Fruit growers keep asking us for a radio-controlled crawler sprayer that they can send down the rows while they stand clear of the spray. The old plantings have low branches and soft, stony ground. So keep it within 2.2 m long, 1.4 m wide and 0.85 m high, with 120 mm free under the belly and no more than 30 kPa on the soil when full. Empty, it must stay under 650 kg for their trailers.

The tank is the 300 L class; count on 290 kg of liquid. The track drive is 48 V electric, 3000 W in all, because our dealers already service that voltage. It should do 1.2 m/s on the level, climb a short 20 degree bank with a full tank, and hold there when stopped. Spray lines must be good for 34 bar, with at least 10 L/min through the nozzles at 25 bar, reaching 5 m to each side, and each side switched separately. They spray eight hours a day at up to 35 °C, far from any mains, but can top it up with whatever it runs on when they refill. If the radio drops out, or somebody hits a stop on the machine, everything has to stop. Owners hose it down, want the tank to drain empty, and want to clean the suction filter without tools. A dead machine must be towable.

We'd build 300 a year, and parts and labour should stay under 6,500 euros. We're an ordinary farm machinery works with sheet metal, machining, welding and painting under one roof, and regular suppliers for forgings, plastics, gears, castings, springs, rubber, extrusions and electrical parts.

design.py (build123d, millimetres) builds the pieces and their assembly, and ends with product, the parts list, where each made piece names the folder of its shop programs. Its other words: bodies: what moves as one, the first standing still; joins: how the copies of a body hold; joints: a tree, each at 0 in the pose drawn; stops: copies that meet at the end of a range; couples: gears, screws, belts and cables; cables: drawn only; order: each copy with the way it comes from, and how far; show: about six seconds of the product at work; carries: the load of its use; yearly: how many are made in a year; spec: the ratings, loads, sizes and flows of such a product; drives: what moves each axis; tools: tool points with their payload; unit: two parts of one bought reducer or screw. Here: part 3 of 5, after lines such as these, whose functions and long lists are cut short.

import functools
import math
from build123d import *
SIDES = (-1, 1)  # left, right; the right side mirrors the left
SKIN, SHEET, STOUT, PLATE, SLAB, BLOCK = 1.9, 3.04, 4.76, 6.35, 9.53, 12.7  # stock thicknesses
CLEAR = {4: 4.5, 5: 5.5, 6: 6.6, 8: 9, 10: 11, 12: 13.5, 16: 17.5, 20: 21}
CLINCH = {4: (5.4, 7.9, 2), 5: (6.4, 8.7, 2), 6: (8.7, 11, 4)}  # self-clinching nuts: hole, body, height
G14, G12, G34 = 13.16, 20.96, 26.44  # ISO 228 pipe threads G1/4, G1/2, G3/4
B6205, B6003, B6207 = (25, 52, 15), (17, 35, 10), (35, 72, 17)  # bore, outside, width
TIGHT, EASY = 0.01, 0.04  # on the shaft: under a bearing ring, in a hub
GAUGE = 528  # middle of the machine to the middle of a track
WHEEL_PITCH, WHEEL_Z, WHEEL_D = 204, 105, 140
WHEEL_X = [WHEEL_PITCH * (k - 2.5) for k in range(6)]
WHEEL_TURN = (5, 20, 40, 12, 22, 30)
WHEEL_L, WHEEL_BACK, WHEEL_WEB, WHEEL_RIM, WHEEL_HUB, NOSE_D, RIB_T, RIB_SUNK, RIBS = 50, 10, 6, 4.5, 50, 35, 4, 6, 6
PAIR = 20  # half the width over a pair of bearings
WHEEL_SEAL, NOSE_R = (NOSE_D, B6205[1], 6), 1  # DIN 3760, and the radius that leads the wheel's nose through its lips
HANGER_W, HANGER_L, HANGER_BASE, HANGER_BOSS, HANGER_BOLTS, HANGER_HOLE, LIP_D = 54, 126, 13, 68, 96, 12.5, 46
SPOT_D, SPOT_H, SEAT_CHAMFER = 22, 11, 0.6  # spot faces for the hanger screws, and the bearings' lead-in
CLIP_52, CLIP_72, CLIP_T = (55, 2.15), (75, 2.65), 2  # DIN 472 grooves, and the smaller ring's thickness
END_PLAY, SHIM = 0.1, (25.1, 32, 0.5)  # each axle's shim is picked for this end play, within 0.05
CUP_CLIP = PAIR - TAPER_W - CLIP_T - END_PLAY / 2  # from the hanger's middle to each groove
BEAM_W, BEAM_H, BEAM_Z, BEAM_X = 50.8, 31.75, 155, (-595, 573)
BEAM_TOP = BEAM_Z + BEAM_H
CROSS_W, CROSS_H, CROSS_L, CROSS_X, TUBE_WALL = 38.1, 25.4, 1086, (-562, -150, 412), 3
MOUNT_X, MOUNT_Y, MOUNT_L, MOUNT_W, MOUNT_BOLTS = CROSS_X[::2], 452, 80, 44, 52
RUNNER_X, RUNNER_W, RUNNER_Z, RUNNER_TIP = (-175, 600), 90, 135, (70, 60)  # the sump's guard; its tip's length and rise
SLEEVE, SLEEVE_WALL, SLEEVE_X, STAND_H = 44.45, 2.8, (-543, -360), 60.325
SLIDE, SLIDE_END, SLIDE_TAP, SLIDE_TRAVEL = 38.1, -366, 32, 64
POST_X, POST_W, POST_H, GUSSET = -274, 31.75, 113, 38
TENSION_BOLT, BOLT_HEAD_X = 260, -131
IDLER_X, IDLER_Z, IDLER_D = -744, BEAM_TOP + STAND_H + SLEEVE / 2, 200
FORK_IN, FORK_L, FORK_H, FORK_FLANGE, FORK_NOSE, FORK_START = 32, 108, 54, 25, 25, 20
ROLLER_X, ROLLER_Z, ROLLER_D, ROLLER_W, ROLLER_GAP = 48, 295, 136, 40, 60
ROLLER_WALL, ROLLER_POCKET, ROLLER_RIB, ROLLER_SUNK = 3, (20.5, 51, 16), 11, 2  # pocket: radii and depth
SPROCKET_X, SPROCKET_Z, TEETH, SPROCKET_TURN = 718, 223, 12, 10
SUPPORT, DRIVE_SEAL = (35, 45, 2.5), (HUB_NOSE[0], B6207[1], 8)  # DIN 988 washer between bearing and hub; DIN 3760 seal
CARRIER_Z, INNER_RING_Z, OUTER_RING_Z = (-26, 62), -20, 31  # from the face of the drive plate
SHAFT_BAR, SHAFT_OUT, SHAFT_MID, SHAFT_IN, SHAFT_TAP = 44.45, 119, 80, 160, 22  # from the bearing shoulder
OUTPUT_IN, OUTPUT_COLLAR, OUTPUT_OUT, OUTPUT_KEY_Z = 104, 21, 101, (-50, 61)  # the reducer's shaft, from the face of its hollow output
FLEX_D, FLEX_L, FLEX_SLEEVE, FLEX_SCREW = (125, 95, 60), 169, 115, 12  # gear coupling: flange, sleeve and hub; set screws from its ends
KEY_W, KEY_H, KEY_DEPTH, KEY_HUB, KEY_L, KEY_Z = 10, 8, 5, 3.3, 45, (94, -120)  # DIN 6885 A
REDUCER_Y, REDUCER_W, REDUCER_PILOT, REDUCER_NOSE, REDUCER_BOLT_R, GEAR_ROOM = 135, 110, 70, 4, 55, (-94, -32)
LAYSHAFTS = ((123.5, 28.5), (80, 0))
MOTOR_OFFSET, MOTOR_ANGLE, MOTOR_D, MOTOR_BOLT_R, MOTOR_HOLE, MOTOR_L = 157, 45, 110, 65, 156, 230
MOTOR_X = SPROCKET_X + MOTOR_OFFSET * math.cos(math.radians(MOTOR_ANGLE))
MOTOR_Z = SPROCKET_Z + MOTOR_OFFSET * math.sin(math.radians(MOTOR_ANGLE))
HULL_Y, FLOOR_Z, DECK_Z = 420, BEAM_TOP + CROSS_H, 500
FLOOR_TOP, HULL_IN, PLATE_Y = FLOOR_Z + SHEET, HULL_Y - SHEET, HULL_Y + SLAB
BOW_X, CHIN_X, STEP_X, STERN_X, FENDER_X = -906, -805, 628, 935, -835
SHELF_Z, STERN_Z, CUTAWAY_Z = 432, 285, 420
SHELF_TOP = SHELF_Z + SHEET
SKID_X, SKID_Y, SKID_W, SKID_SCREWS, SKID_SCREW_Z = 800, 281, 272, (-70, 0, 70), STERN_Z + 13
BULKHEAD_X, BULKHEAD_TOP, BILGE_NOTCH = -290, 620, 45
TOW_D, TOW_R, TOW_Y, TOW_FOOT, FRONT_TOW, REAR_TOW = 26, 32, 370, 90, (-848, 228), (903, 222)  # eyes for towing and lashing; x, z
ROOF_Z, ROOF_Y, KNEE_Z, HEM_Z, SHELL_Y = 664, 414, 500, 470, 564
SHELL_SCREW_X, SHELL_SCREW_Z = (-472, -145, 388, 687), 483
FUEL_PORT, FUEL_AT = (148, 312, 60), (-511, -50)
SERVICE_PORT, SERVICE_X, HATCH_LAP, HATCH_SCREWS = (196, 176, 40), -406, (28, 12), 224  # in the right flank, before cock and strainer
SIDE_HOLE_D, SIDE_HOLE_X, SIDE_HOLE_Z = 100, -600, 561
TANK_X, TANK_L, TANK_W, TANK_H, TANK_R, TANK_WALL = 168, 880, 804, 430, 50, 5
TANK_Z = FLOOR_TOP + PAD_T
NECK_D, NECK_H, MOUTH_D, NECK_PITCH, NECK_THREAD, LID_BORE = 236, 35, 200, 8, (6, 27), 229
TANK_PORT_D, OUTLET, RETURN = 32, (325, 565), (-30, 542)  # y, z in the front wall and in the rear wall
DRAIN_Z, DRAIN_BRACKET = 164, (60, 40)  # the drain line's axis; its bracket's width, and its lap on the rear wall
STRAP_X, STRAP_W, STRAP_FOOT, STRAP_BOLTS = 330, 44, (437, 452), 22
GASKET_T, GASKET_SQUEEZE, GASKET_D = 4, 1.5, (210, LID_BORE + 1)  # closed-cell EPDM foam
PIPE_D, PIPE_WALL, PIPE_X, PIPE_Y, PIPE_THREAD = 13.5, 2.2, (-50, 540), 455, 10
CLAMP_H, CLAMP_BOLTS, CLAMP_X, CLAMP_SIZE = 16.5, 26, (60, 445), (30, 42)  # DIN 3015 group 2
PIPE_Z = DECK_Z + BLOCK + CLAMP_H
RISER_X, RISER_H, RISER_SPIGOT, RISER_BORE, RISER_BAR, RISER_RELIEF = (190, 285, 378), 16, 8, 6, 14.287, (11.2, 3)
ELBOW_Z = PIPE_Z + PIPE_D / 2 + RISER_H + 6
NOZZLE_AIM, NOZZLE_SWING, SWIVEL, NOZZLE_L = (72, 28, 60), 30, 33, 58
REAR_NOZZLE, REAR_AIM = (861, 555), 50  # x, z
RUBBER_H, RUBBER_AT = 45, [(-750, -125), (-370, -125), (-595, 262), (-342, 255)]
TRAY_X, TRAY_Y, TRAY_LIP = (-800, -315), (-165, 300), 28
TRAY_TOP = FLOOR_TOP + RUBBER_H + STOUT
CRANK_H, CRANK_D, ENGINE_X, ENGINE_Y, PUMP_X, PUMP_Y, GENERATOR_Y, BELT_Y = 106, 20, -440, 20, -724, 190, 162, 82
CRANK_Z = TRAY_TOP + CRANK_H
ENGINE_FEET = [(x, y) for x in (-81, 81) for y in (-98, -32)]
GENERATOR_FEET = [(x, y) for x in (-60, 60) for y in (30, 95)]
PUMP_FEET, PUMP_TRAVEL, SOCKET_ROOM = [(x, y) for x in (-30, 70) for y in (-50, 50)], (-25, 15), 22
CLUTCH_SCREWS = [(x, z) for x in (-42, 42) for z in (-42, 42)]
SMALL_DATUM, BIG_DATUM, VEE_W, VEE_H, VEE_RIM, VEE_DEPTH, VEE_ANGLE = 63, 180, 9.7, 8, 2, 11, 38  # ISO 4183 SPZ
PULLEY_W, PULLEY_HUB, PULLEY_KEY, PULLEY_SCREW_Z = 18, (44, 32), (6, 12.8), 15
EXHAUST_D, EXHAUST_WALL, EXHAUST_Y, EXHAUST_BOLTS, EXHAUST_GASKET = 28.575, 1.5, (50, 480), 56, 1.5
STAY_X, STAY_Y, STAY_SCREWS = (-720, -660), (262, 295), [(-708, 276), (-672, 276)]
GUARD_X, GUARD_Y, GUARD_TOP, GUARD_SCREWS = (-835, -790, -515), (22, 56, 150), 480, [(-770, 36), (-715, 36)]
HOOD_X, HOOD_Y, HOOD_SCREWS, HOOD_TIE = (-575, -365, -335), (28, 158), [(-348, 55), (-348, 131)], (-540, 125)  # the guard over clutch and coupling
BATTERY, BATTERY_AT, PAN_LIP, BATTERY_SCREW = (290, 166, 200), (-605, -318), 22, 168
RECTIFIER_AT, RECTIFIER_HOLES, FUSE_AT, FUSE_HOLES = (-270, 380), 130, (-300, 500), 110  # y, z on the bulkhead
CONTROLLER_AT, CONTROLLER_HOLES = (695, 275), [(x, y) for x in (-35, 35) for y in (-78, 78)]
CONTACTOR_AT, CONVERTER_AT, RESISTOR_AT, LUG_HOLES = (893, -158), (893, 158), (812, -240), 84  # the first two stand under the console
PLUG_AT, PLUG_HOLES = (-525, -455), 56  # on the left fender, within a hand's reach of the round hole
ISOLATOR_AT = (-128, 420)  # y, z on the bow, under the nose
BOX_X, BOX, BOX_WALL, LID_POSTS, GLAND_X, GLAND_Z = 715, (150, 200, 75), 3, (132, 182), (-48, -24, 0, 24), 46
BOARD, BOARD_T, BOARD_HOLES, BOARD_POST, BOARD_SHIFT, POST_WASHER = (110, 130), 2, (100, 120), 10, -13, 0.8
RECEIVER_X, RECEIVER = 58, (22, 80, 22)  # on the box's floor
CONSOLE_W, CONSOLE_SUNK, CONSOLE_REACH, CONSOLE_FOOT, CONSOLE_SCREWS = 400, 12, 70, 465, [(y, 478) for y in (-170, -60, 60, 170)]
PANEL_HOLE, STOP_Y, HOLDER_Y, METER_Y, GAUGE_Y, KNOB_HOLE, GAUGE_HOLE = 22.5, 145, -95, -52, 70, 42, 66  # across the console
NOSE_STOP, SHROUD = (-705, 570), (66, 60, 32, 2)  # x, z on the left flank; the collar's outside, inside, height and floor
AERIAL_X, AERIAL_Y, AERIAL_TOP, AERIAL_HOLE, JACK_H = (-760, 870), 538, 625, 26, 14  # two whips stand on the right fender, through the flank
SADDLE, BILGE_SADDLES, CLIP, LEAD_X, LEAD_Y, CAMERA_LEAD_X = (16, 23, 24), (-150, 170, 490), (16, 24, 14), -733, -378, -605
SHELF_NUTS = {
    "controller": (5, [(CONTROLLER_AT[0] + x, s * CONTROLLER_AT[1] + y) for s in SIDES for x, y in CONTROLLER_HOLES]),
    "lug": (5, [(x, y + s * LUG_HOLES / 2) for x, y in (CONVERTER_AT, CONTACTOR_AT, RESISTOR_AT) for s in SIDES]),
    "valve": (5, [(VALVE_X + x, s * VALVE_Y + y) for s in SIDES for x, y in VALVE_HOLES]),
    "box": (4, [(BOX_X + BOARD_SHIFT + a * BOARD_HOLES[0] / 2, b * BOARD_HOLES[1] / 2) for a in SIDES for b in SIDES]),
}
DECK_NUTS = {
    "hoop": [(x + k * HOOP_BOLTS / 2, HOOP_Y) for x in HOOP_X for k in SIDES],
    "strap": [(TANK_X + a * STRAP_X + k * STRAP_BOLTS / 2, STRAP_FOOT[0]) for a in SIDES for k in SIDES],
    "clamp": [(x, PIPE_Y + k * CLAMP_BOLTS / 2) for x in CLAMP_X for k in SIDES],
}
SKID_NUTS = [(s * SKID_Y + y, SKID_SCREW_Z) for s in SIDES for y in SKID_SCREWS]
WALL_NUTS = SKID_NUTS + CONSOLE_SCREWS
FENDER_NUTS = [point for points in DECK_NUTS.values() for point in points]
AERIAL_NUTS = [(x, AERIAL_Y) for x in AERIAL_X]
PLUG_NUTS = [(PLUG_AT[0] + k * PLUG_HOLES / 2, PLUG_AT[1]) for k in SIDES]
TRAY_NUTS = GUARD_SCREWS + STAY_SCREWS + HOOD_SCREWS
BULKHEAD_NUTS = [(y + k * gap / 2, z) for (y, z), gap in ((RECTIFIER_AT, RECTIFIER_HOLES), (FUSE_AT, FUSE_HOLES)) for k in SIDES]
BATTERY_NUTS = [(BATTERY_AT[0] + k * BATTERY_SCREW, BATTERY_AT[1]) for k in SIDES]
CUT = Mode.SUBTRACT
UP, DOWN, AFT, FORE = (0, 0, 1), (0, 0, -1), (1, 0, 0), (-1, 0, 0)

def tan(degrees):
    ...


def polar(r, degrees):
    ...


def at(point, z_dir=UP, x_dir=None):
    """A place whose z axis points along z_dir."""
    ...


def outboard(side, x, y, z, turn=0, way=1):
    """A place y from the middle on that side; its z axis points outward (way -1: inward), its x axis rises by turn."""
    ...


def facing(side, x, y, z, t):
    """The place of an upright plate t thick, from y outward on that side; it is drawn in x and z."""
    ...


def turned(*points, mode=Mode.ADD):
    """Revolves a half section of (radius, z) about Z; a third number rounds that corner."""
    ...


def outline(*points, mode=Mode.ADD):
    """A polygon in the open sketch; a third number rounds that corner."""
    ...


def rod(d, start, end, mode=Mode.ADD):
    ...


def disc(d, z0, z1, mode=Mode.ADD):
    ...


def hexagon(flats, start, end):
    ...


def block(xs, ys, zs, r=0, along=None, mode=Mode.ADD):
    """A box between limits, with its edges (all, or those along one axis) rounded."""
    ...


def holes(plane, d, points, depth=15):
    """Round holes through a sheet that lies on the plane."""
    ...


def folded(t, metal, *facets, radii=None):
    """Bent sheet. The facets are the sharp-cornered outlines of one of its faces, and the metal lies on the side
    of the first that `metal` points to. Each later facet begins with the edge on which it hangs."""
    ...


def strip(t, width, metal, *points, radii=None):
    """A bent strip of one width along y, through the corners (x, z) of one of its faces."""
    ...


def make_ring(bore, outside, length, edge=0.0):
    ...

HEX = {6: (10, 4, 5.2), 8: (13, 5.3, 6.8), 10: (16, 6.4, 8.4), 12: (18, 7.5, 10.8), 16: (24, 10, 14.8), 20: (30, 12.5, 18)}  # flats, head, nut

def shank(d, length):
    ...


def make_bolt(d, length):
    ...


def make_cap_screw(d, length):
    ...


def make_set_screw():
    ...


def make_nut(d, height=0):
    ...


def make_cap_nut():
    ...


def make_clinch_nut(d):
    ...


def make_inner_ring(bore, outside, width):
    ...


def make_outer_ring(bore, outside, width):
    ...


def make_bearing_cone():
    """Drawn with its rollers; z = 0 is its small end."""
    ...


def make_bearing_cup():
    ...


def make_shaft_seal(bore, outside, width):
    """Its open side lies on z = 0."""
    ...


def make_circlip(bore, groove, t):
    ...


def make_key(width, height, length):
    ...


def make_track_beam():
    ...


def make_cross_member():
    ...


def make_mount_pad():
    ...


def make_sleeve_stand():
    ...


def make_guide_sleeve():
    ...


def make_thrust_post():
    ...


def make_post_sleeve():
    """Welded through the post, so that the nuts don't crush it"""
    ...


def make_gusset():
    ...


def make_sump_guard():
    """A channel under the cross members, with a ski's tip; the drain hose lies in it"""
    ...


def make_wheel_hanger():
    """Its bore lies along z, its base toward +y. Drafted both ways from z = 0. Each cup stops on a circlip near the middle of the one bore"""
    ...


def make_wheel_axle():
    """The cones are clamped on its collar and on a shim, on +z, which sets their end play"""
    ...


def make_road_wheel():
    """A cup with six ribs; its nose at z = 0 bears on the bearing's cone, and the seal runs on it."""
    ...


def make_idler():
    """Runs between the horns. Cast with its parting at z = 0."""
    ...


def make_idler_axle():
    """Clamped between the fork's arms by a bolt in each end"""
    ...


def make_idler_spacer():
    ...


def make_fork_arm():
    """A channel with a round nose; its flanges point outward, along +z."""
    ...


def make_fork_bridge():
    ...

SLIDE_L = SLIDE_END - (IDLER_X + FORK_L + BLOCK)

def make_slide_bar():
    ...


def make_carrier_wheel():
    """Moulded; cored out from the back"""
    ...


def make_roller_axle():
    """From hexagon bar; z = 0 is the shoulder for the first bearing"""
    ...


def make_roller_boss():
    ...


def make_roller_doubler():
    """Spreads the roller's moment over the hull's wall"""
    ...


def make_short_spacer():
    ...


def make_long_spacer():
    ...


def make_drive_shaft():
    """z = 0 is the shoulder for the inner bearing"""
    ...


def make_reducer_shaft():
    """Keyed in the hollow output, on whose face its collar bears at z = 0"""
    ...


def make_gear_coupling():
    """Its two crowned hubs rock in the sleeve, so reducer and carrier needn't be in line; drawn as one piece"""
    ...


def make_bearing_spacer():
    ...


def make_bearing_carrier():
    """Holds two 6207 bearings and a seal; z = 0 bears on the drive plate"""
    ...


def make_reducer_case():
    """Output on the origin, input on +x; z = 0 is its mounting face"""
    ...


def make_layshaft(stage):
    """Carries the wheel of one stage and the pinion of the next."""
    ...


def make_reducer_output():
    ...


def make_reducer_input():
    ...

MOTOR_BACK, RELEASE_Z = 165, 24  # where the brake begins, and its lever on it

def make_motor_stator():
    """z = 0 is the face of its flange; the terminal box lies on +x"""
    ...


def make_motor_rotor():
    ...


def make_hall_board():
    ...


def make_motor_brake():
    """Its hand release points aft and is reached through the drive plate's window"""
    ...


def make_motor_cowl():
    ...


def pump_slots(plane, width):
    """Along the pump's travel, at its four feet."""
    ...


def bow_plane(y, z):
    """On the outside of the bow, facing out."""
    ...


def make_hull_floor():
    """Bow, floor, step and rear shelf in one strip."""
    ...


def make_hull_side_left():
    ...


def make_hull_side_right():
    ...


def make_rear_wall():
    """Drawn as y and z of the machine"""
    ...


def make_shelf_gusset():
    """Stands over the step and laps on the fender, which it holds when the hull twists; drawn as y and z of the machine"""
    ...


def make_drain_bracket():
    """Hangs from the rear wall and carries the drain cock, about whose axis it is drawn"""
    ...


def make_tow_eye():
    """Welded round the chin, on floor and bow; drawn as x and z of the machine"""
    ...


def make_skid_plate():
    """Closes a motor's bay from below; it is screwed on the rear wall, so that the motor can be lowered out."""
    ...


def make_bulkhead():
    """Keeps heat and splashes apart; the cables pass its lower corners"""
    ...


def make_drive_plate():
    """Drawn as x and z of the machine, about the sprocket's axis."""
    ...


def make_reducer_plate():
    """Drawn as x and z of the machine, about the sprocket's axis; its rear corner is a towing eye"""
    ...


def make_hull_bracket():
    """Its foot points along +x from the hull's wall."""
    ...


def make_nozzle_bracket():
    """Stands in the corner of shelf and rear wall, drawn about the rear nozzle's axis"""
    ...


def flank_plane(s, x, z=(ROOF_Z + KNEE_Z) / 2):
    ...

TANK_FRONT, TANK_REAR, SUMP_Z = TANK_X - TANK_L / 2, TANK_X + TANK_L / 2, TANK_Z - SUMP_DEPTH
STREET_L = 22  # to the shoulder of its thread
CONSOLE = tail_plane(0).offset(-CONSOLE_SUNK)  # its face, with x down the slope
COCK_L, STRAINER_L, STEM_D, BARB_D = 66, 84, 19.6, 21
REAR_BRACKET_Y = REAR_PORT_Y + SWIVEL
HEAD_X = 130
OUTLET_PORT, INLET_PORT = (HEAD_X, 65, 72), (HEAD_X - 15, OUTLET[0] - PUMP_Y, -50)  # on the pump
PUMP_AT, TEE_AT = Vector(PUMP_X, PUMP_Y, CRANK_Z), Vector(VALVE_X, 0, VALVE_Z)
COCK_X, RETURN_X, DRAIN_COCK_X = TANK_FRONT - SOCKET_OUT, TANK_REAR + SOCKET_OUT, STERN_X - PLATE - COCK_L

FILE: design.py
# ---------------------------------------------------------------- power unit
def make_engine_tray():
    (x0, x1), (y0, y1) = TRAY_X, TRAY_Y
    with BuildPart() as tray:
        folded(STOUT, DOWN, [(x0, y0, 0), (x1, y0, 0), (x1, y1, 0), (x0, y1, 0)], *[[(x0, y, 0), (x1, y, 0), (x1, y, -TRAY_LIP), (x0, y, -TRAY_LIP)] for y in TRAY_Y])
        holes(Plane.XY, CLEAR[10], RUBBER_AT)
        holes(Plane.XY, CLEAR[8], [(ENGINE_X + x, ENGINE_Y + y) for x, y in ENGINE_FEET] + [(ENGINE_X + x, GENERATOR_Y + y) for x, y in GENERATOR_FEET])
        holes(Plane.XY, CLINCH[6][0], TRAY_NUTS)
        pump_slots(Plane.XY, CLEAR[8])  # the pump slides here to tension the belt
    return tray.part


def make_rubber_mount():
    with BuildPart() as mount:
        turned((0, -18), (5, -18), (5, 0), (25, 0), (25, 4), (21, RUBBER_H / 2), (25, RUBBER_H - 4), (25, RUBBER_H), (5, RUBBER_H), (5, RUBBER_H + 18), (0, RUBBER_H + 18))
    return mount.part


def tapped_feet(points):
    for x, y in points:
        rod(8, (x, y, -CRANK_H), (x, y, 19 - CRANK_H), CUT)


def make_engine():
    """The origin is the crank's axis on the take-off face; the cylinder leans toward -x."""
    bore = Plane((0, -70, 0), x_dir=(0, 1, 0), z_dir=(-polar(1, 25)[0], 0, polar(1, 25)[1]))
    with BuildPart() as engine:
        block((-92, 98), (-130, 0), (-94, 84), 30, Axis.Y)
        block((-100, 100), (-125, -5), (-CRANK_H, -82), 8, Axis.Z)
        with BuildSketch(bore.offset(70)):
            RectangleRounded(76, 76, 16)
        extrude(amount=135)
        with BuildSketch(*[bore.offset(112 + 11 * k) for k in range(8)]):
            RectangleRounded(102, 98, 14)
        extrude(amount=3)
        with BuildSketch(bore.offset(205)):
            RectangleRounded(88, 80, 18)
        extrude(amount=32, taper=8)
        block((-60, 70), (-110, -20), (84, 120), 8, Axis.Z)  # carries the fuel tank
        rod(34, (-175, -45, 100), (-175, -45, 150))  # exhaust port
        rod(40, (-175, -110, 80), (-175, -140, 80))  # carburettor
        rod(CRANK_D + 0.2, (0, 0, 0), (0, -130, 0), CUT)
        rod(112, (0, -30, 0), (0, -100, 0), CUT)
        tapped_feet(ENGINE_FEET)
        for x, z in CLUTCH_SCREWS:
            rod(6, (x, 0, z), (x, -14, z), CUT)
    return engine.part


def make_engine_cowl():
    """Fan cowl, recoil starter and air cleaner."""
    with BuildPart() as cowl:
        rod(196, (0, -130, 0), (0, -196, 0))
        block((-150, 0), (-190, -130), (-10, 90), 20, Axis.Y)
        rod(150, (0, -196, 0), (0, -232, 0))
        block((-250, -152), (-205, -140), (50, 205), 14)
        block((-160, -140), (-180, -150), (60, 85))
        rod(16, (-95, -215, 70), (-50, -215, 115))
        rod(14, (-40, -215, 50), (-70, -215, 92))
        rod(186, (0, -130, 0), (0, -192, 0), CUT)
        with BuildSketch(Plane.XZ.offset(190)):
            with PolarLocations(50, 12):
                Rectangle(34, 9)
        extrude(amount=45, mode=CUT)
    return cowl.part


def make_fuel_tank():
    x, y = FUEL_AT[0] - ENGINE_X, FUEL_AT[1] - ENGINE_Y
    with BuildPart() as tank:
        block((-132, 105), (-205, 0), (120, 232), 22)
        block((-130, 103), (-203, -2), (122, 230), 20, mode=CUT)
        rod(52, (x, y, 231), (x, y, 242))
        rod(44, (x, y, 228), (x, y, 242), CUT)
    return tank.part


def make_fuel_cap():
    """With a vent in its middle."""
    with BuildPart() as cap:
        turned((0.75, 0), (37, 0), (37, 16, 5), (0.75, 18))
    return cap.part


EXHAUST_AT = (SIDE_HOLE_X - 6, SIDE_HOLE_Z)


def make_silencer():
    x, z = EXHAUST_AT[0] - ENGINE_X, EXHAUST_AT[1] - CRANK_Z
    face = EXHAUST_Y[0] - ENGINE_Y
    with BuildPart() as silencer:
        block((-250, -138), (-110, face - 16), (150, 232), 18, Axis.Y)
        block((x - 20, x + 20), (face - 16, face), (z - 39, z + 39), 10, Axis.Y)
        block((-248, -140), (-108, face - 18), (152, 230), 16, Axis.Y, CUT)
        rod(25, (x, face - 20, z), (x, face, z), CUT)
        for k in SIDES:
            rod(8, (x, face, z + k * EXHAUST_BOLTS / 2), (x, face - 14, z + k * EXHAUST_BOLTS / 2), CUT)
    return silencer.part


def make_heat_shield():
    """Stands 8 off the silencer, between it and the leads under the roof."""
    with BuildPart() as shield:
        block((-259, -135), (-114, 14), (140, 241), 20, Axis.Y)
        block((-258, -136), (-114, 14), (140, 240), 19, Axis.Y, CUT)
        block((-259, -135), (-114, 14), (140, 175), mode=CUT)
        for y in (-85, -10):
            rod(16, (-194, y, 232), (-194, y, 240))
    return shield.part


def exhaust_plate(t, bore):
    with BuildPart() as flange:
        with BuildSketch():
            SlotOverall(EXHAUST_BOLTS + 28, 42)
            Circle(bore / 2, mode=CUT)
            with GridLocations(EXHAUST_BOLTS, 1, 2, 1):
                Circle(CLEAR[8] / 2, mode=CUT)
        extrude(amount=t)
    return flange.part


def make_exhaust_flange():
    return exhaust_plate(STOUT, EXHAUST_D + 0.4)


def make_exhaust_gasket():
    return exhaust_plate(EXHAUST_GASKET, 26)


def make_tail_pipe():
    """Blows through the round hole in the right flank."""
    return make_ring(EXHAUST_D - 2 * EXHAUST_WALL, EXHAUST_D, EXHAUST_Y[1] - EXHAUST_Y[0] - EXHAUST_GASKET - 1)


def make_pipe_stay():
    """Props the middle of the tail pipe, clear of the pump's head; z = 0 stands on the tray."""
    (x0, x1), (y0, y1), x, z = STAY_X, STAY_Y, EXHAUST_AT[0], EXHAUST_AT[1] - TRAY_TOP
    upright = [(x0, 0), (x1, 0), (x1, 135), (x - 26, 225), (x + 24, z - 20), (x + 24, z + 24), (x - 24, z + 24), (x0, 150)]
    with BuildPart() as stay:
        folded(SHEET, (0, -1, 0), [(u, y1, w) for u, w in upright], [(x0, y1, 0), (x1, y1, 0), (x1, y0, 0), (x0, y0, 0)], radii=(4,))
        holes(Plane.XY, CLEAR[6], STAY_SCREWS, 5)
        holes(Plane.XZ.offset(-y1), EXHAUST_D + 0.4, [(x, z)], 5)
    return stay.part


def keyed_shaft(y0, y1, key):
    rod(CRANK_D - EASY, (0, y0, 0), (0, y1, 0))
    block((0, PULLEY_KEY[1] - 0.3), key, (-PULLEY_KEY[0] / 2, PULLEY_KEY[0] / 2))


def keyed_bore(z0, z1):
    """DIN 6885 keyway 6 wide, on +x."""
    disc(CRANK_D, z0, z1, CUT)
    block((0, PULLEY_KEY[1]), (-PULLEY_KEY[0] / 2, PULLEY_KEY[0] / 2), (z0, z1), mode=CUT)


def make_crankshaft():
    with BuildPart() as crank:
        keyed_shaft(-180, CLUTCH_L + COUPLING_HUB, (12, CLUTCH_L + COUPLING_HUB))
        for y in (-42, -76):
            rod(100, (0, y, 0), (0, y - 12, 0))
        rod(165, (0, -136, 0), (0, -176, 0))  # flywheel
    return crank.part


def make_clutch_field():
    with BuildPart() as field:
        turned((14, 0), (68, 0), (68, 5), (40, 5), (40, 28), (20, 28), (20, 5), (14, 5))
        holes(Plane.XY, CLEAR[6], CLUTCH_SCREWS)
    return field.part


def vee_groove(datum, z):
    """An SPZ groove about the plane z."""
    r, slope = datum / 2, tan(VEE_ANGLE / 2)
    top, root = VEE_W / 2, VEE_W / 2 - VEE_DEPTH * slope
    turned((r + VEE_RIM, z - top), (r + VEE_RIM, z + top), (r + VEE_RIM - VEE_DEPTH, z + root), (r + VEE_RIM - VEE_DEPTH, z - root), mode=CUT)


CLUTCH_L = 77


def make_clutch_pulley():
    """Rotor, armature and pulley, drawn engaged."""
    belt = BELT_Y - ENGINE_Y
    with BuildPart() as pulley:
        turned((0, 8), (19, 8), (19, 28.4), (40.4, 28.4), (40.4, 14), (49, 14), (49, 46), (SMALL_DATUM / 2 + VEE_RIM, 46), (SMALL_DATUM / 2 + VEE_RIM, belt + 9), (18, belt + 9), (18, CLUTCH_L), (0, CLUTCH_L))
        vee_groove(SMALL_DATUM, belt)
        keyed_bore(8, CLUTCH_L)
    return pulley.part


COUPLING_L, COUPLING_HUB, COUPLING_SCREWS = 60, 22, (10, 50)


def make_coupling():
    """With the spider taken out, a new belt passes between the two shafts' ends."""
    back = COUPLING_L - COUPLING_HUB
    with BuildPart() as coupling:
        turned((0, 0), (27.5, 0), (27.5, COUPLING_HUB), (25, COUPLING_HUB), (25, back), (27.5, back), (27.5, COUPLING_L), (0, COUPLING_L))
        keyed_bore(0, COUPLING_L)
        for z in COUPLING_SCREWS:
            rod(8, (0, 0, z), (-28, 0, z), CUT)
    return coupling.part

def make_generator():
    """The origin is its shaft's axis on the front face."""
    with BuildPart() as generator:
        with BuildSketch(Plane.XZ.offset(-12)):
            Circle(82)
            with PolarLocations(85, 28):
                Rectangle(10, 5)
        extrude(amount=-101)
        for y in (0, 113):
            rod(180, (0, y, 0), (0, y + 12, 0))
        block((-75, 75), (15, 110), (-CRANK_H, -70))
        block((-30, 30), (10, 52), (80, 112), 4, Axis.Z)
        rod(CRANK_D + 0.2, (0, 0, 0), (0, 120, 0), CUT)
        rod(112, (0, 20, 0), (0, 105, 0), CUT)
        tapped_feet(GENERATOR_FEET)
    return generator.part


def make_generator_rotor():
    end = ENGINE_Y + CLUTCH_L + COUPLING_L - COUPLING_HUB - GENERATOR_Y
    with BuildPart() as rotor:
        keyed_shaft(end, 119, (end, -6))
        rod(110, (0, 28, 0), (0, 97, 0))
    return rotor.part


def make_pump_case():
    """The origin is the middle of its crank; three plungers of 22 lie along +x."""
    with BuildPart() as case:
        block((-55, 75), (-72, 72), (-62, 62), 30, Axis.Y)
        rod(84, (0, -80, 0), (0, 80, 0))
        for k in SIDES:
            block((-45, 85), (k * 50 - 14, k * 50 + 14), (-CRANK_H, -55))
        for y in range(-48, 49, 16):
            block((-25, 50), (y - 2, y + 2), (60, 69))
        for y in (-42, 0, 42):
            rod(36, (70, y, 0), (HEAD_X - 30, y, 0))
        rod(26, (12, 0, 60), (12, 0, 82))  # oil filler
        rod(CRANK_D + 0.2, (0, -80, 0), (0, 70, 0), CUT)
        rod(76, (0, -60, 0), (0, 60, 0), CUT)
        tapped_feet(PUMP_FEET)
    return case.part


def make_pump_crank():
    with BuildPart() as crank:
        keyed_shaft(-120, 69, (-117, -88))
        for k, y in enumerate((-42, 0, 42)):
            x, z = polar(8, 120 * k)  # stroke 16
            rod(44, (x, y - 12, z), (x, y + 12, z))
    return crank.part


def make_pump_head():
    """Valve head with its inlet elbow."""
    (ix, iy, iz), (ox, oy, oz) = INLET_PORT, OUTLET_PORT
    with BuildPart() as head:
        block((HEAD_X - 30, HEAD_X + 28), (-68, 68), (-66, 44), 8, Axis.Y)
        for y in (-42, 0, 42):
            hexagon(24, (HEAD_X + 28, y, 0), (HEAD_X + 38, y, 0))
        block((ox - 20, ox + 20), (oy - 40, oy), (44, oz + 20), 4, Axis.Z)
        rod(30, (ix, 60, iz), (ix, iy + 15, iz))
        rod(28, (ix, iy, iz), (ix - 16, iy, iz))
        rod(STEM_D, (ix, iy, iz), (ix - 44, iy, iz))
        rod(BARB_D, (ix - 37, iy, iz), (ix - 41, iy, iz))
        rod(15, (ix, iy, iz), (ix - 44, iy, iz), CUT)
        rod(17, (ix, -52, iz), (ix, iy + 8, iz), CUT)
        for y in (-42, 0, 42):
            rod(12, (ix + 4, y, iz), (HEAD_X, y, 28), CUT)
        rod(14, (HEAD_X, -52, 28), (HEAD_X, 54, 28), CUT)
        rod(10, (ox, oy - 20, 28), (ox, oy - 20, oz + 6), CUT)
        rod(9, (ox, oy - 20, oz), (ox, oy, oz), CUT)
        rod(G12, (ox, oy - 13, oz), (ox, oy, oz), CUT)
    return head.part


def make_pump_pulley():
    """z = 0 is the belt's plane; a set screw bears on the shaft opposite the key."""
    r, half, (hub, length) = BIG_DATUM / 2 + VEE_RIM, PULLEY_W / 2, PULLEY_HUB
    with BuildPart() as pulley:
        turned((0, -half), (r, -half), (r, half), (r - 18, half), (r - 19, -half + 7, 3), (hub / 2 + 0.5, -half + 7, 3), (hub / 2, length - half), (0, length - half))
        vee_groove(BIG_DATUM, 0)
        keyed_bore(-half, length - half)
        rod(8, (0, 0, PULLEY_SCREW_Z), (-hub, 0, PULLEY_SCREW_Z), CUT)
    return pulley.part


def make_vee_belt():
    """About the clutch's axis, in the plane y = 0."""
    span, small, big = ENGINE_X - PUMP_X, SMALL_DATUM / 2, BIG_DATUM / 2
    angle = math.degrees(math.acos((big - small) / span))
    spot = lambda x, r, a: (x + polar(r, a)[0], 0, polar(r, a)[1])
    low = VEE_W / 2 - VEE_H * tan(VEE_ANGLE / 2)
    with BuildPart() as belt:
        with BuildLine() as way:
            top = Line(spot(-span, big, angle), spot(0, small, angle))
            ThreePointArc(top @ 1, (small, 0, 0), spot(0, small, -angle))
            Line(spot(0, small, -angle), spot(-span, big, -angle))
            ThreePointArc(spot(-span, big, -angle), (-span - big, 0, 0), top @ 0)
        with BuildSketch(Plane(top @ 0, x_dir=(0, 1, 0), z_dir=top % 0)):
            outline((-VEE_W / 2, VEE_RIM), (-low, VEE_RIM - VEE_H), (low, VEE_RIM - VEE_H), (VEE_W / 2, VEE_RIM))
        sweep(path=way.wire())
    return belt.part


def make_belt_guard():
    """Stands on the tray, at z = 0."""
    (x0, x1, x2), (y0, y1, y2), top = GUARD_X, GUARD_Y, GUARD_TOP - TRAY_TOP
    with BuildPart() as guard:
        folded(SKIN, (0, -1, 0), [(x1, y1, 0), (x2, y1, 0), (x2, y1, top), (x0, y1, top), (x0, y1, 70)],
               [(x1, y1, 0), (x2, y1, 0), (x2, y0, 0), (x1, y0, 0)], [(x0, y1, top), (x2, y1, top), (x2, y2, top), (x0, y2, top)])
        holes(Plane.XY, CLEAR[6], GUARD_SCREWS, 5)
        holes(Plane.XY.offset(top), CLINCH[6][0], [HOOD_TIE], 5)
    return guard.part


def make_coupling_guard():
    """Covers clutch, belt and coupling from engine to generator; it stands on the tray, at z = 0, and laps on the belt guard."""
    (x0, x1, x2), (y0, y1), top = HOOD_X, HOOD_Y, GUARD_TOP + SKIN - TRAY_TOP
    with BuildPart() as guard:
        folded(SKIN, UP, *[[(x, y0, z), (x, y1, z), (u, y1, w), (u, y0, w)] for x, z, u, w in ((x0, top, x1, top), (x1, top, x1, 0), (x1, 0, x2, 0))])
        holes(Plane.XY, CLEAR[6], HOOD_SCREWS, 5)
        holes(Plane.XY.offset(top), CLEAR[6], [HOOD_TIE], 5)
    return guard.part


# ---------------------------------------------------------------- electrics
BATTERY_POLES = [(105, -50), (105, 50)]  # plus, minus


def make_battery():
    length, width, height = BATTERY
    with BuildPart() as battery:
        block((-length / 2, length / 2), (-width / 2, width / 2), (0, height), 5)
        for x, y in BATTERY_POLES:
            rod(18, (x, y, height), (x, y, height + 12))
    return battery.part


def make_battery_pan():
    """Drawn across the battery, along x."""
    half = BATTERY[1] / 2 + SHEET + 0.5
    with BuildPart() as pan:
        strip(SHEET, BATTERY[0] - 20, AFT, (-half, PAN_LIP), (-half, 0), (half, 0), (half, PAN_LIP))
    return pan.part


def make_battery_strap():
    half, top, end = BATTERY[0] / 2 + SHEET + 0.5, BATTERY[2] + 2 * SHEET, BATTERY_SCREW + 12
    with BuildPart() as strap:
        strip(SHEET, 36, DOWN, (-end, SHEET), (-half, SHEET), (-half, top), (half, top), (half, SHEET), (end, SHEET))
        holes(Plane.XY, CLEAR[6], [(k * BATTERY_SCREW, 0) for k in SIDES], 5)
    return strap.part


def lugged_unit(size, pitch, fins=0):
    """A potted unit on a base with a lug at each end of y."""
    w, length, h = size
    block((-w / 2, w / 2), (-pitch / 2 - 7, pitch / 2 + 7), (0, 3), 4, Axis.Z)
    block((-w / 2, w / 2), (-length / 2, length / 2), (3, h))
    for k in range(fins):
        x = w * ((k + 0.5) / fins - 0.5)
        block((x - 2, x + 2), (-length / 2, length / 2), (h - 8, h), mode=CUT)
    holes(Plane.XY, CLEAR[5], [(0, k * pitch / 2) for k in SIDES], 4)


def make_generator_controller():
    with BuildPart() as unit:
        lugged_unit((90, RECTIFIER_HOLES - 20, 42), RECTIFIER_HOLES, 9)
    return unit.part


def make_main_fuse():
    """A sealed box for the main fuse and the charge fuse, with a gland for each of its three cables."""
    with BuildPart() as unit:
        lugged_unit((60, FUSE_HOLES - 20, 44), FUSE_HOLES)
        for k in SIDES:
            rod(18, (0, k * 30, 44), (0, k * 30, 56))
        rod(18, (-30, 30, 24), (-42, 30, 24))
    return unit.part


def make_contactor():
    with BuildPart() as unit:
        lugged_unit((52, LUG_HOLES - 22, 20), LUG_HOLES)
        disc(52, 20, 56)
        for k in SIDES:
            rod(20, (0, k * 14, 56), (0, k * 14, 72))  # sealed boots over the studs
    return unit.part


def make_precharge_resistor():
    with BuildPart() as unit:
        lugged_unit((26, LUG_HOLES - 20, 18), LUG_HOLES)
    return unit.part


def make_converter():
    with BuildPart() as unit:
        lugged_unit((64, LUG_HOLES - 20, 34), LUG_HOLES, 7)
    return unit.part


CONTROLLER_H, CONTROLLER_POLES = 50, {"plus": (-25, 45), "minus": (-25, -45), "motor": (-6, 0)}


def make_motor_controller():
    with BuildPart() as unit:
        block((-48, 48), (-86, 86), (0, 4), 5, Axis.Z)
        block((-46, 46), (-68, 68), (4, CONTROLLER_H - 8), 6, Axis.Z)
        for x, y in CONTROLLER_POLES.values():
            rod(16, (x, y, CONTROLLER_H - 8), (x, y, CONTROLLER_H))
        for y in (-45, 45):
            block((12, 32), (y - 13, y + 13), (CONTROLLER_H - 8, CONTROLLER_H))  # keyed sockets for Hall sensors and control
        holes(Plane.XY, CLEAR[5], CONTROLLER_HOLES, 5)
    return unit.part


LID_POST_AT = [(a * LID_POSTS[0] / 2, b * LID_POSTS[1] / 2) for a in SIDES for b in SIDES]
BOARD_POST_AT = [(x - BOX_X, y) for x, y in SHELF_NUTS["box"][1]]


def make_control_box():
    (w, length, h), t = BOX, BOX_WALL
    with BuildPart() as box:
        block((-w / 2, w / 2), (-length / 2, length / 2), (0, h), 6, Axis.Z)
        block((t - w / 2, w / 2 - t), (t - length / 2, length / 2 - t), (t, h), 3, Axis.Z, CUT)
        for x, y in LID_POST_AT:
            rod(14, (x, y, t), (x, y, h))
            rod(4, (x, y, h - 14), (x, y, h), CUT)
        holes(Plane.XY, CLEAR[4], BOARD_POST_AT, 4)
        holes(Plane.XZ, 16, [(x, GLAND_Z) for x in GLAND_X], length)
    return box.part


def make_box_lid():
    w, length, _ = BOX
    with BuildPart() as lid:
        block((-w / 2, w / 2), (-length / 2, length / 2), (0, 5), 6, Axis.Z)
        holes(Plane.XY, CLEAR[4], LID_POST_AT)
    return lid.part


def make_gland():
    with BuildPart() as gland:
        disc(16, -8, 0)
        hexagon(19, (0, 0, 0), (0, 0, 3.5))
        turned((0, 3.5), (7.6, 3.5), (7.6, 5.5), (10.6, 5.5), (10.6, 19), (7.6, 25), (0, 25))
        disc(10.5, -8, 25, CUT)
    return gland.part


def make_board_post():
    with BuildPart() as post:
        hexagon(7, (0, 0, 0), (0, 0, BOARD_POST))
        shank(4, 10)
        disc(4, 2, BOARD_POST, CUT)
    return post.part


def make_control_board():
    with BuildPart() as board:
        with BuildSketch():
            Rectangle(*BOARD)
            with GridLocations(*BOARD_HOLES, 2, 2):
                Circle(2.15, mode=CUT)
        extrude(amount=BOARD_T)
    return board.part


def make_receiver():
    with BuildPart() as receiver:
        with BuildSketch():
            RectangleRounded(*RECEIVER[:2], 2)
        extrude(amount=RECEIVER[2])
    return receiver.part


def make_grommet(d, ways):
    """Closed, and tight on its two cables."""
    r = d / 2
    with BuildPart() as grommet:
        turned((0, -2), (r + 3, -2), (r + 3, 0), (r, 0), (r, SHEET), (r + 3, SHEET), (r + 3, SHEET + 2), (0, SHEET + 2))
        for x, way in ways:
            holes(Plane.XY, way, [(x, 0)])
    return grommet.part


def make_cable_saddle():
    """Stuck on at z = 0; the cables run along x and are pushed in between its lips."""
    length, w, h = SADDLE
    with BuildPart() as saddle:
        block((-length / 2, length / 2), (-w / 2, w / 2), (0, h), 1, Axis.X)
        block((-length, length), (1.5 - w / 2, w / 2 - 1.5), (2, h - 1.5), mode=CUT)
        block((-length, length), (-1.5, 1.5), (2, h), mode=CUT)
    return saddle.part


def make_roof_clip():
    """Spot-welded on at z = 0; the leads run along x and are laid in from the side."""
    length, w, h = CLIP
    with BuildPart() as clip:
        block((-length / 2, length / 2), (-w / 2, w / 2), (0, h), 2, Axis.X)
        block((-length, length), (1 - w / 2, w / 2 - 1), (1, h - 1), 1, Axis.X, CUT)
        block((-length, length), (w / 2 - 3, w / 2), (1, 7), mode=CUT)
    return clip.part


def make_console():
    """Lies under the opening in the tail's slope, roofs the switchgear, and sheds water outside the rear wall."""
    top, x = CONSOLE.origin - CONSOLE.x_dir * CONSOLE_REACH, STERN_X + 2 * SHEET
    knee = top + CONSOLE.x_dir * (x - top.X) / CONSOLE.x_dir.X
    with BuildPart() as console:
        strip(SHEET, CONSOLE_W, DOWN, (top.X, top.Z), (x, knee.Z), (x, CONSOLE_FOOT))
        holes(CONSOLE, PANEL_HOLE, [(0, y) for y in (-STOP_Y, HOLDER_Y, METER_Y, STOP_Y)], 5)
        holes(CONSOLE, KNOB_HOLE, [(0, 0)], 5)
        holes(CONSOLE, GAUGE_HOLE, [(0, GAUGE_Y)], 5)
        holes(Plane.YZ.offset(x), CLEAR[6], CONSOLE_SCREWS, 5)
    return console.part


def make_stop_button():
    """z = 0 is the console's face."""
    with BuildPart() as button:
        turned((0, -SHEET - 12), (11, -SHEET - 12), (11, 0), (15, 0), (15, 8), (9, 8), (9, 14), (20, 14), (20, 24, 6), (0, 26))
    return button.part


def make_stop_contacts():
    with BuildPart() as contacts:
        block((-20, 20), (-15, 15), (-42, 0), 3, Axis.Z)
        disc(22, -14, 0, CUT)
    return contacts.part


def make_stop_guard():
    """A collar that the nose's stop button clamps on the left flank, at z = 0; water leaves by its lower slot."""
    outside, inside, height, floor = SHROUD
    with BuildPart() as guard:
        turned((PANEL_HOLE / 2, 0), (outside / 2, 0), (outside / 2, height), (inside / 2, height), (inside / 2, floor), (PANEL_HOLE / 2, floor))
        block((-4, 4), (-outside, outside), (floor, floor + 4), mode=CUT)
    return guard.part


def make_isolator():
    """z = 0 is the inside of the wall."""
    with BuildPart() as isolator:
        disc(52, -30, 0)
        disc(22, 0, 16)
        block((-10, 10), (-3, 3), (16, 28), 2, Axis.Y)
        for k in SIDES:
            rod(18, (k * 14, 0, -30), (k * 14, 0, -44))  # sealed boots over the studs
    return isolator.part


def make_panel_nut():
    with BuildPart() as nut:
        hexagon(28, (0, 0, 0), (0, 0, 5))
        disc(22, 0, 5, CUT)
    return nut.part


def make_voltmeter():
    with BuildPart() as meter:
        turned((0, -36), (11, -36), (11, 0), (15, 0), (15, 8), (13, 8), (13, 7), (0, 7))
    return meter.part


def make_fuse_holder():
    """z = 0 is the console's face."""
    with BuildPart() as holder:
        turned((0, -40), (11, -40), (11, 0), (14, 0), (14, 4), (10, 4), (10, 14, 2), (0, 14))
    return holder.part


def make_aerial():
    """Screws on its jack at z = 0."""
    length = AERIAL_TOP - DECK_Z - JACK_H
    with BuildPart() as aerial:
        turned((3, 0), (5.5, 0), (5.5, 24), (4.5, 28), (3.5, length, 3), (0, length), (0, 9), (3, 9))
    return aerial.part


def make_aerial_jack():
    """Stands on the fender at z = 0; the coaxial cable enters at its side."""
    with BuildPart() as jack:
        hexagon(16, (0, 0, 0), (0, 0, JACK_H))
        shank(6, 10)
        disc(6, JACK_H, JACK_H + 7)
    return jack.part


def make_toggle():
    """z = 0 is the inside of the wall."""
    with BuildPart() as toggle:
        block((-6.5, 6.5), (-14, 14), (-22, 0))
        disc(12, 0, 11)
        turned((0, 11), (1.8, 11), (2.6, 31, 2), (0, 31))
    return toggle.part


def make_toggle_nut():
    with BuildPart() as nut:
        hexagon(14, (0, 0, 0), (0, 0, 3))
        disc(12, 0, 3, CUT)
    return nut.part


def make_shell_socket():
    """Keyed socket for the one plug of the shell's lamps, camera and stop button."""
    with BuildPart() as unit:
        lugged_unit((24, PLUG_HOLES - 20, 40), PLUG_HOLES)
    return unit.part


# ---------------------------------------------------------------- assembly
WHEELS = [(s, x, turn) for s in SIDES for x, turn in zip(WHEEL_X, WHEEL_TURN)]
WHEEL_ENDS = [(s, x, turn, way) for s in SIDES for way in (1, -1) for x, turn in zip(WHEEL_X, WHEEL_TURN)]
ROLLERS = [(s, GAUGE + k * (ROLLER_GAP + ROLLER_W) / 2 - ROLLER_W / 2) for s in SIDES for k in SIDES]
SEATS = (-PAIR, PAIR - B6205[2])
ROLLER_SEATS = (0, ROLLER_W - ROLLER_SUNK - B6003[2])
SUPPORT_Y, SHAFT_Y, OUTPUT_Y = PLATE_Y + OUTER_RING_Z + B6207[2], PLATE_Y + INNER_RING_Z, REDUCER_Y + REDUCER_NOSE
HUB_Y, FLEX_Y = SUPPORT_Y + SUPPORT[2], SHAFT_Y - SHAFT_MID - FLEX_L
ENGINE_AT = Vector(ENGINE_X, ENGINE_Y, CRANK_Z)
NECK_Z, WALL_X, OUTSIDE_X, FRONT_X = TANK_Z + TANK_H + NECK_H, STERN_X, STERN_X + SHEET, BULKHEAD_X - SHEET
BOARD_Z, LID_Z = SHELF_TOP + BOX_WALL + POST_WASHER + BOARD_POST, NECK_Z + GASKET_T - GASKET_SQUEEZE


def nozzle_places():
    """Each nozzle's inlet face, its z along the swivel and its x the way it sprays: three in each flank, then two in the tail."""
    places = []
    for s in SIDES:
        inlets = [(PIPE_X[0] + PIPE_THREAD, PIPE_Z, FORE), (RISER_X[0] + STREET_L, ELBOW_Z, AFT), (PIPE_X[1] - PIPE_THREAD, PIPE_Z, AFT)]
        places += [at((x, s * PIPE_Y, z), way, (0, s * polar(1, aim)[0], polar(1, aim)[1])) for (x, z, way), aim in zip(inlets, NOZZLE_AIM)]
    return places + [outboard(s, REAR_NOZZLE[0], REAR_BRACKET_Y, REAR_NOZZLE[1], REAR_AIM, -1) for s in SIDES]


def copies(shape, *places):
    return [place * shape for place in places]


def paired(shape, place):
    """One copy on each side; place gives its place from the side."""
    return [place(s) * shape for s in SIDES]


def on_drive(y, turn=SPROCKET_TURN):
    return lambda s: outboard(s, SPROCKET_X, y, SPROCKET_Z, turn)


def on_motor(z=0):
    return lambda s: outboard(s, MOTOR_X, REDUCER_Y + z, MOTOR_Z, 180)


def on_layshaft(k):
    return lambda s: on_drive(REDUCER_Y, MOTOR_ANGLE)(s) * Pos(LAYSHAFTS[k])


def on_slide(x):
    return lambda s: at((x, s * GAUGE, IDLER_Z), AFT)


def round_drive(y, r, first, way=1):
    """Four places round each sprocket's axis."""
    return [outboard(s, SPROCKET_X + polar(r, a)[0], y, SPROCKET_Z + polar(r, a)[1], 0, way) for s in SIDES for a in range(first, first + 360, 90)]


def on_deck(what, z):
    return [Pos(x, s * y, DECK_Z + z) for s in SIDES for x, y in DECK_NUTS[what]]


def on_shelf(what, z):
    return [Pos(x, y, SHELF_TOP + z) for x, y in SHELF_NUTS[what][1]]


def on_bulkhead(y, z, out=0):
    return at((FRONT_X - out, y, z), FORE, UP)


def on_console(y, out=0):
    return Location(CONSOLE) * Pos(0, y, out)


if __name__ == "__main__":
    ring_in, ring_out, circlip = make_inner_ring(*B6205), make_outer_ring(*B6205), make_circlip(B6205[1], CLIP_52[0], CLIP_T)
    wheel_seats = lambda u: [outboard(s, x, GAUGE + way * u, WHEEL_Z, 0, way) for way in (-1, 1) for s, x, _ in WHEELS]
    idler_seats = [outboard(s, IDLER_X, GAUGE + u, IDLER_Z) for u in SEATS for s in SIDES]
    roller_seats = [outboard(s, ROLLER_X, y + z, ROLLER_Z) for s, y in ROLLERS for z in ROLLER_SEATS]
    drive_seats = [on_drive(PLATE_Y + z)(s) for z in (INNER_RING_Z, OUTER_RING_Z) for s in SIDES]
    wheel_ends = lambda u: [outboard(s, x, GAUGE + way * u, WHEEL_Z, turn, way) for s, x, turn, way in WHEEL_ENDS]
    fork_sides = lambda u: [outboard(s, IDLER_X, GAUGE + way * u, IDLER_Z, 0, way) for s in SIDES for way in (1, -1)]
    mounts = [(s, x) for s in SIDES for x in MOUNT_X]
    clamps = [(x, s * PIPE_Y) for s in SIDES for x in CLAMP_X]
    engine, pump, generator = Pos(ENGINE_AT), Pos(PUMP_AT), Pos(ENGINE_X, GENERATOR_Y, CRANK_Z)
    clutch, exhaust = at(ENGINE_AT, (0, 1, 0)), at((EXHAUST_AT[0], EXHAUST_Y[0], EXHAUST_AT[1]), (0, 1, 0), UP)
    cock, nozzles, box = at((COCK_X, *OUTLET), FORE, UP), nozzle_places(), Pos(BOX_X, 0, SHELF_TOP)
    feet = [(ENGINE_X + x, ENGINE_Y + y) for x, y in ENGINE_FEET] + [(ENGINE_X + x, GENERATOR_Y + y) for x, y in GENERATOR_FEET] + [(PUMP_X + x, PUMP_Y + y) for x, y in PUMP_FEET]
    flange, bow, sump = exhaust * Pos(0, 0, EXHAUST_GASKET), Location(bow_plane(*ISOLATOR_AT)), at((TANK_X, 0, DRAIN_Z), AFT, UP)
    drain_cock, sockets = at((DRAIN_COCK_X, 0, DRAIN_Z), AFT, UP), [at((TANK_FRONT, *OUTLET), FORE), at((TANK_REAR, *RETURN), AFT)]
    straps, hatch = lambda k: at((TANK_X + k * STRAP_X, 0, DECK_Z), UP, (0, 1, 0)), Location(flank_plane(1, SERVICE_X))
    nose = Location(flank_plane(-1, *NOSE_STOP))
    assembly = Compound(children=[
        *paired(make_track_beam(), lambda s: Pos(0, s * GAUGE, BEAM_Z)),  # Track beam
        *copies(make_cross_member(), *[at((x, -CROSS_L / 2, BEAM_TOP + CROSS_H / 2), (0, 1, 0)) for x in CROSS_X]),  # Cross member
        *copies(make_mount_pad(), *[Pos(x, s * MOUNT_Y, FLOOR_Z) for s, x in mounts]),  # Mount pad
        *paired(make_sleeve_stand(), lambda s: at((SLEEVE_X[0], s * GAUGE, BEAM_TOP + STAND_H / 2), AFT)),  # Sleeve stand
        *paired(make_guide_sleeve(), on_slide(SLEEVE_X[0])),  # Guide sleeve
        *paired(make_thrust_post(), lambda s: Pos(POST_X + POST_W / 2, s * GAUGE, BEAM_TOP)),  # Thrust post
        *paired(make_post_sleeve(), on_slide(POST_X)),  # Post sleeve
        *copies(make_gusset(), *[at((POST_X + POST_W * (k > 0), s * GAUGE + k * PLATE / 2, BEAM_TOP), (0, -k, 0), (k, 0, 0)) for s in SIDES for k in SIDES]),  # Gusset
        Pos(0, 0, RUNNER_Z) * make_sump_guard(),  # Sump guard-1
        Location() * make_hull_floor(),  # Hull floor-1
        Location() * make_hull_side_left(),  # Left hull side-1
        Location() * make_hull_side_right(),  # Right hull side-1
        at((STERN_X, 0, 0), AFT) * make_rear_wall(),  # Rear wall-1
        at((FRONT_X, 0, 0), AFT) * make_bulkhead(),  # Bulkhead-1
        *copies(make_clinch_nut(6), *[at((x, y, FLOOR_Z), DOWN) for x, y in BATTERY_NUTS]),  # Floor nut
        *copies(make_clinch_nut(5), *[at((x, y, SHELF_Z), DOWN) for d, points in SHELF_NUTS.values() if d == 5 for x, y in points]),  # Shelf nut
        *copies(make_clinch_nut(4), *[at((x, y, SHELF_Z), DOWN) for x, y in SHELF_NUTS["box"][1]]),  # Box nut
        *copies(make_clinch_nut(6), *[at((x, s * y, DECK_Z - SHEET), DOWN) for s in SIDES for x, y in FENDER_NUTS]),  # Fender nut
        *copies(make_clinch_nut(6), *[outboard(s, x, SHELL_Y - SHEET, SHELL_SCREW_Z, 0, -1) for s in SIDES for x in SHELL_SCREW_X]),  # Lip nut
        *copies(make_clinch_nut(5), *[at((BULKHEAD_X, y, z), AFT) for y, z in BULKHEAD_NUTS]),  # Bulkhead nut
        *copies(make_clinch_nut(6), *[at((WALL_X, y, z), FORE) for y, z in WALL_NUTS]),  # Wall nut
        *copies(make_clinch_nut(5), *[at((x, y, DECK_Z - SHEET), DOWN) for x, y in PLUG_NUTS]),  # Socket nut
        *copies(make_clinch_nut(6), *[at((x, y, DECK_Z - SHEET), DOWN) for x, y in AERIAL_NUTS]),  # Aerial nut
        *paired(make_tow_eye(), lambda s: facing(s, 0, TOW_Y, 0, SLAB)),  # Tow eye
        at((WALL_X - PLATE, 0, DRAIN_Z), AFT) * make_drain_bracket(),  # Drain bracket-1
        *paired(make_drive_plate(), lambda s: facing(s, SPROCKET_X, HULL_Y, SPROCKET_Z, SLAB)),  # Drive plate
        *paired(make_reducer_plate(), lambda s: facing(s, SPROCKET_X, REDUCER_Y, SPROCKET_Z, PLATE)),  # Reducer plate
        *paired(make_nozzle_bracket(), lambda s: facing(s, REAR_NOZZLE[0], REAR_BRACKET_Y, REAR_NOZZLE[1], SHEET)),  # Nozzle bracket
        *paired(make_shelf_gusset(), lambda s: at((STEP_X + STOUT * (s < 0), 0, 0), (s, 0, 0), (0, s, 0))),  # Shelf gusset
        *copies(make_hull_bracket(), *[at((x, s * HULL_Y, FLOOR_Z + SLAB), UP, (0, s, 0)) for s, x in mounts]),  # Hull bracket
        *paired(make_roller_boss(), lambda s: outboard(s, ROLLER_X, HULL_Y, ROLLER_Z)),  # Roller boss
        *paired(make_roller_doubler(), lambda s: outboard(s, ROLLER_X, HULL_Y, ROLLER_Z)),  # Roller doubler
        at((*BATTERY_AT, FLOOR_TOP), UP, (0, 1, 0)) * make_battery_pan(),  # Battery pan-1
        *copies(make_bolt(10, 16), *[Pos(x + k * MOUNT_BOLTS / 2, s * MOUNT_Y, FLOOR_Z + SLAB + STOUT) for s, x in mounts for k in SIDES]),  # Hull bolt
        *copies(make_wheel_hanger(), *[outboard(s, x, GAUGE, WHEEL_Z, 180 * (s > 0)) for s, x, _ in WHEELS]),  # Wheel hanger
        *copies(make_cap_screw(12, 35), *[at((x + k * HANGER_BOLTS / 2, s * GAUGE, BEAM_Z - SPOT_H), DOWN) for s, x, _ in WHEELS for k in SIDES]),  # Hanger screw
        *copies(circlip, *wheel_seats(CUP_CLIP)),  # Hanger circlip
        *copies(make_bearing_cone(), *wheel_seats(PAIR - B6205[2])),  # Wheel bearing inner
        *copies(make_bearing_cup(), *wheel_seats(PAIR - B6205[2] - END_PLAY / 2)),  # Wheel bearing outer
        *copies(make_shaft_seal(*WHEEL_SEAL), *wheel_seats(HANGER_W / 2 - WHEEL_SEAL[2])),  # Wheel seal
        *copies(make_wheel_axle(), *[outboard(s, x, GAUGE, WHEEL_Z) for s, x, _ in WHEELS]),  # Wheel axle
        *copies(make_ring(*SHIM), *[outboard(s, x, GAUGE + PAIR - B6205[2] - SHIM[2], WHEEL_Z) for s, x, _ in WHEELS]),  # Wheel shim
        *copies(make_road_wheel(), *wheel_ends(PAIR)),  # Road wheel
        *copies(make_ring(21, 60, 4), *wheel_ends(PAIR + WHEEL_L)),  # Wide washer
        *copies(make_cap_nut(), *wheel_ends(PAIR + WHEEL_L + 4)),  # Cap nut

        *paired(make_slide_bar(), on_slide(SLIDE_END - SLIDE_L)),  # Slide bar
        *paired(make_fork_bridge(), on_slide(IDLER_X + FORK_L)),  # Fork bridge
        *copies(make_fork_arm(), *fork_sides(FORK_IN)),  # Fork arm
        *paired(make_bolt(20, TENSION_BOLT), on_slide(BOLT_HEAD_X)),  # Tension bolt
        *paired(make_nut(20, 10), on_slide(SLIDE_END)),  # Jam nut
        *paired(make_nut(20), on_slide(POST_X - HEX[20][2])),  # Adjusting nut
        *copies(make_nut(20), *[on_slide(POST_X + POST_W + k * HEX[20][2])(s) for k in (0, 1) for s in SIDES]),  # Lock nut
        *paired(make_idler(), lambda s: outboard(s, IDLER_X, GAUGE, IDLER_Z)),  # Idler
        *paired(make_idler_axle(), lambda s: outboard(s, IDLER_X, GAUGE, IDLER_Z)),  # Idler axle
        *copies(ring_in, *idler_seats),  # Idler bearing inner
        *copies(ring_out, *idler_seats),  # Idler bearing outer
        *paired(circlip, lambda s: outboard(s, IDLER_X, GAUGE + PAIR, IDLER_Z)),  # Idler circlip
        *copies(make_idler_spacer(), *fork_sides(PAIR)),  # Idler spacer
        *copies(make_ring(17, 30, 3), *fork_sides(FORK_IN + STOUT)),  # Idler washer
        *copies(make_bolt(16, 30), *fork_sides(FORK_IN + STOUT + 3)),  # Idler bolt
        *paired(make_roller_axle(), lambda s: outboard(s, ROLLER_X, ROLLERS[0][1], ROLLER_Z)),  # Roller axle
        *copies(make_carrier_wheel(), *[outboard(s, ROLLER_X, y, ROLLER_Z) for s, y in ROLLERS]),  # Carrier wheel
        *copies(make_inner_ring(*B6003), *roller_seats),  # Roller bearing inner
        *copies(make_outer_ring(*B6003), *roller_seats),  # Roller bearing outer
        *copies(make_short_spacer(), *[outboard(s, ROLLER_X, y + B6003[2], ROLLER_Z) for s, y in ROLLERS]),  # Short spacer
        *paired(make_long_spacer(), lambda s: outboard(s, ROLLER_X, ROLLERS[0][1] + ROLLER_W - ROLLER_SUNK, ROLLER_Z)),  # Long spacer
        *paired(make_ring(8.4, 23, 4), lambda s: outboard(s, ROLLER_X, ROLLERS[1][1] + ROLLER_W - ROLLER_SUNK, ROLLER_Z)),  # Roller washer
        *paired(make_cap_screw(8, 20), lambda s: outboard(s, ROLLER_X, ROLLERS[1][1] + ROLLER_W - ROLLER_SUNK + 4, ROLLER_Z)),  # Roller screw
        *paired(make_reducer_case(), on_drive(REDUCER_Y, MOTOR_ANGLE)),  # Reducer case
        *paired(make_reducer_output(), on_drive(REDUCER_Y)),  # Reducer output
        *paired(make_reducer_input(), on_motor()),  # Reducer input
        *paired(make_layshaft(0), on_layshaft(0)),  # First layshaft
        *paired(make_layshaft(1), on_layshaft(1)),  # Second layshaft
        *copies(make_cap_screw(10, 25), *round_drive(REDUCER_Y + PLATE, REDUCER_BOLT_R, 0)),  # Reducer screw
        *paired(make_motor_stator(), on_motor()),  # Motor stator
        *paired(make_motor_rotor(), on_motor()),  # Motor rotor
        *paired(make_hall_board(), on_motor(MOTOR_BACK - 20)),  # Hall sensor ring
        *paired(make_motor_brake(), on_motor(MOTOR_BACK)),  # Motor brake
        *paired(make_motor_cowl(), on_motor(MOTOR_BACK)),  # Motor cowl
        *copies(make_cap_screw(8, 25), *[on_motor(12)(s) * Pos(polar(MOTOR_BOLT_R, 45 + 90 * k)) for s in SIDES for k in range(4)]),  # Motor screw
        *paired(make_skid_plate(), lambda s: Pos(0, s * SKID_Y, 0)),  # Skid plate
        *copies(make_cap_screw(6, 12), *[at((OUTSIDE_X + SHEET, y, z), AFT) for y, z in SKID_NUTS]),  # Skid screw
        *paired(make_drive_shaft(), on_drive(SHAFT_Y)),  # Drive shaft
        *paired(make_reducer_shaft(), on_drive(OUTPUT_Y)),  # Reducer shaft
        *copies(make_key(KEY_W, KEY_H, KEY_L), *[on_drive(y + z)(s) * Pos(B6207[0] / 2 - KEY_DEPTH, 0) for y, levels in ((SHAFT_Y, KEY_Z), (OUTPUT_Y, OUTPUT_KEY_Z))
                                                 for s in SIDES for z in levels]),  # Drive key
        *paired(make_gear_coupling(), on_drive(FLEX_Y)),  # Gear coupling
        *copies(make_set_screw(), *[on_drive(FLEX_Y + z)(s) * at((-(B6207[0] - EASY) / 2 - 12, 0, 0), FORE) for s in SIDES for z in (FLEX_SCREW, FLEX_L - FLEX_SCREW)]),  # Gear coupling screw
        *paired(make_bearing_carrier(), on_drive(PLATE_Y, 0)),  # Bearing carrier
        *copies(make_inner_ring(*B6207), *drive_seats),  # Drive bearing inner
        *copies(make_outer_ring(*B6207), *drive_seats),  # Drive bearing outer
        *paired(make_bearing_spacer(), on_drive(SHAFT_Y + B6207[2])),  # Bearing spacer
        *paired(make_circlip(B6207[1], CLIP_72[0], 2.5), on_drive(SUPPORT_Y)),  # Drive circlip
        *paired(make_ring(*SUPPORT), on_drive(SUPPORT_Y)),  # Support washer
        *paired(make_shaft_seal(*DRIVE_SEAL), on_drive(PLATE_Y + CARRIER_Z[1] - DRIVE_SEAL[2])),  # Shaft seal
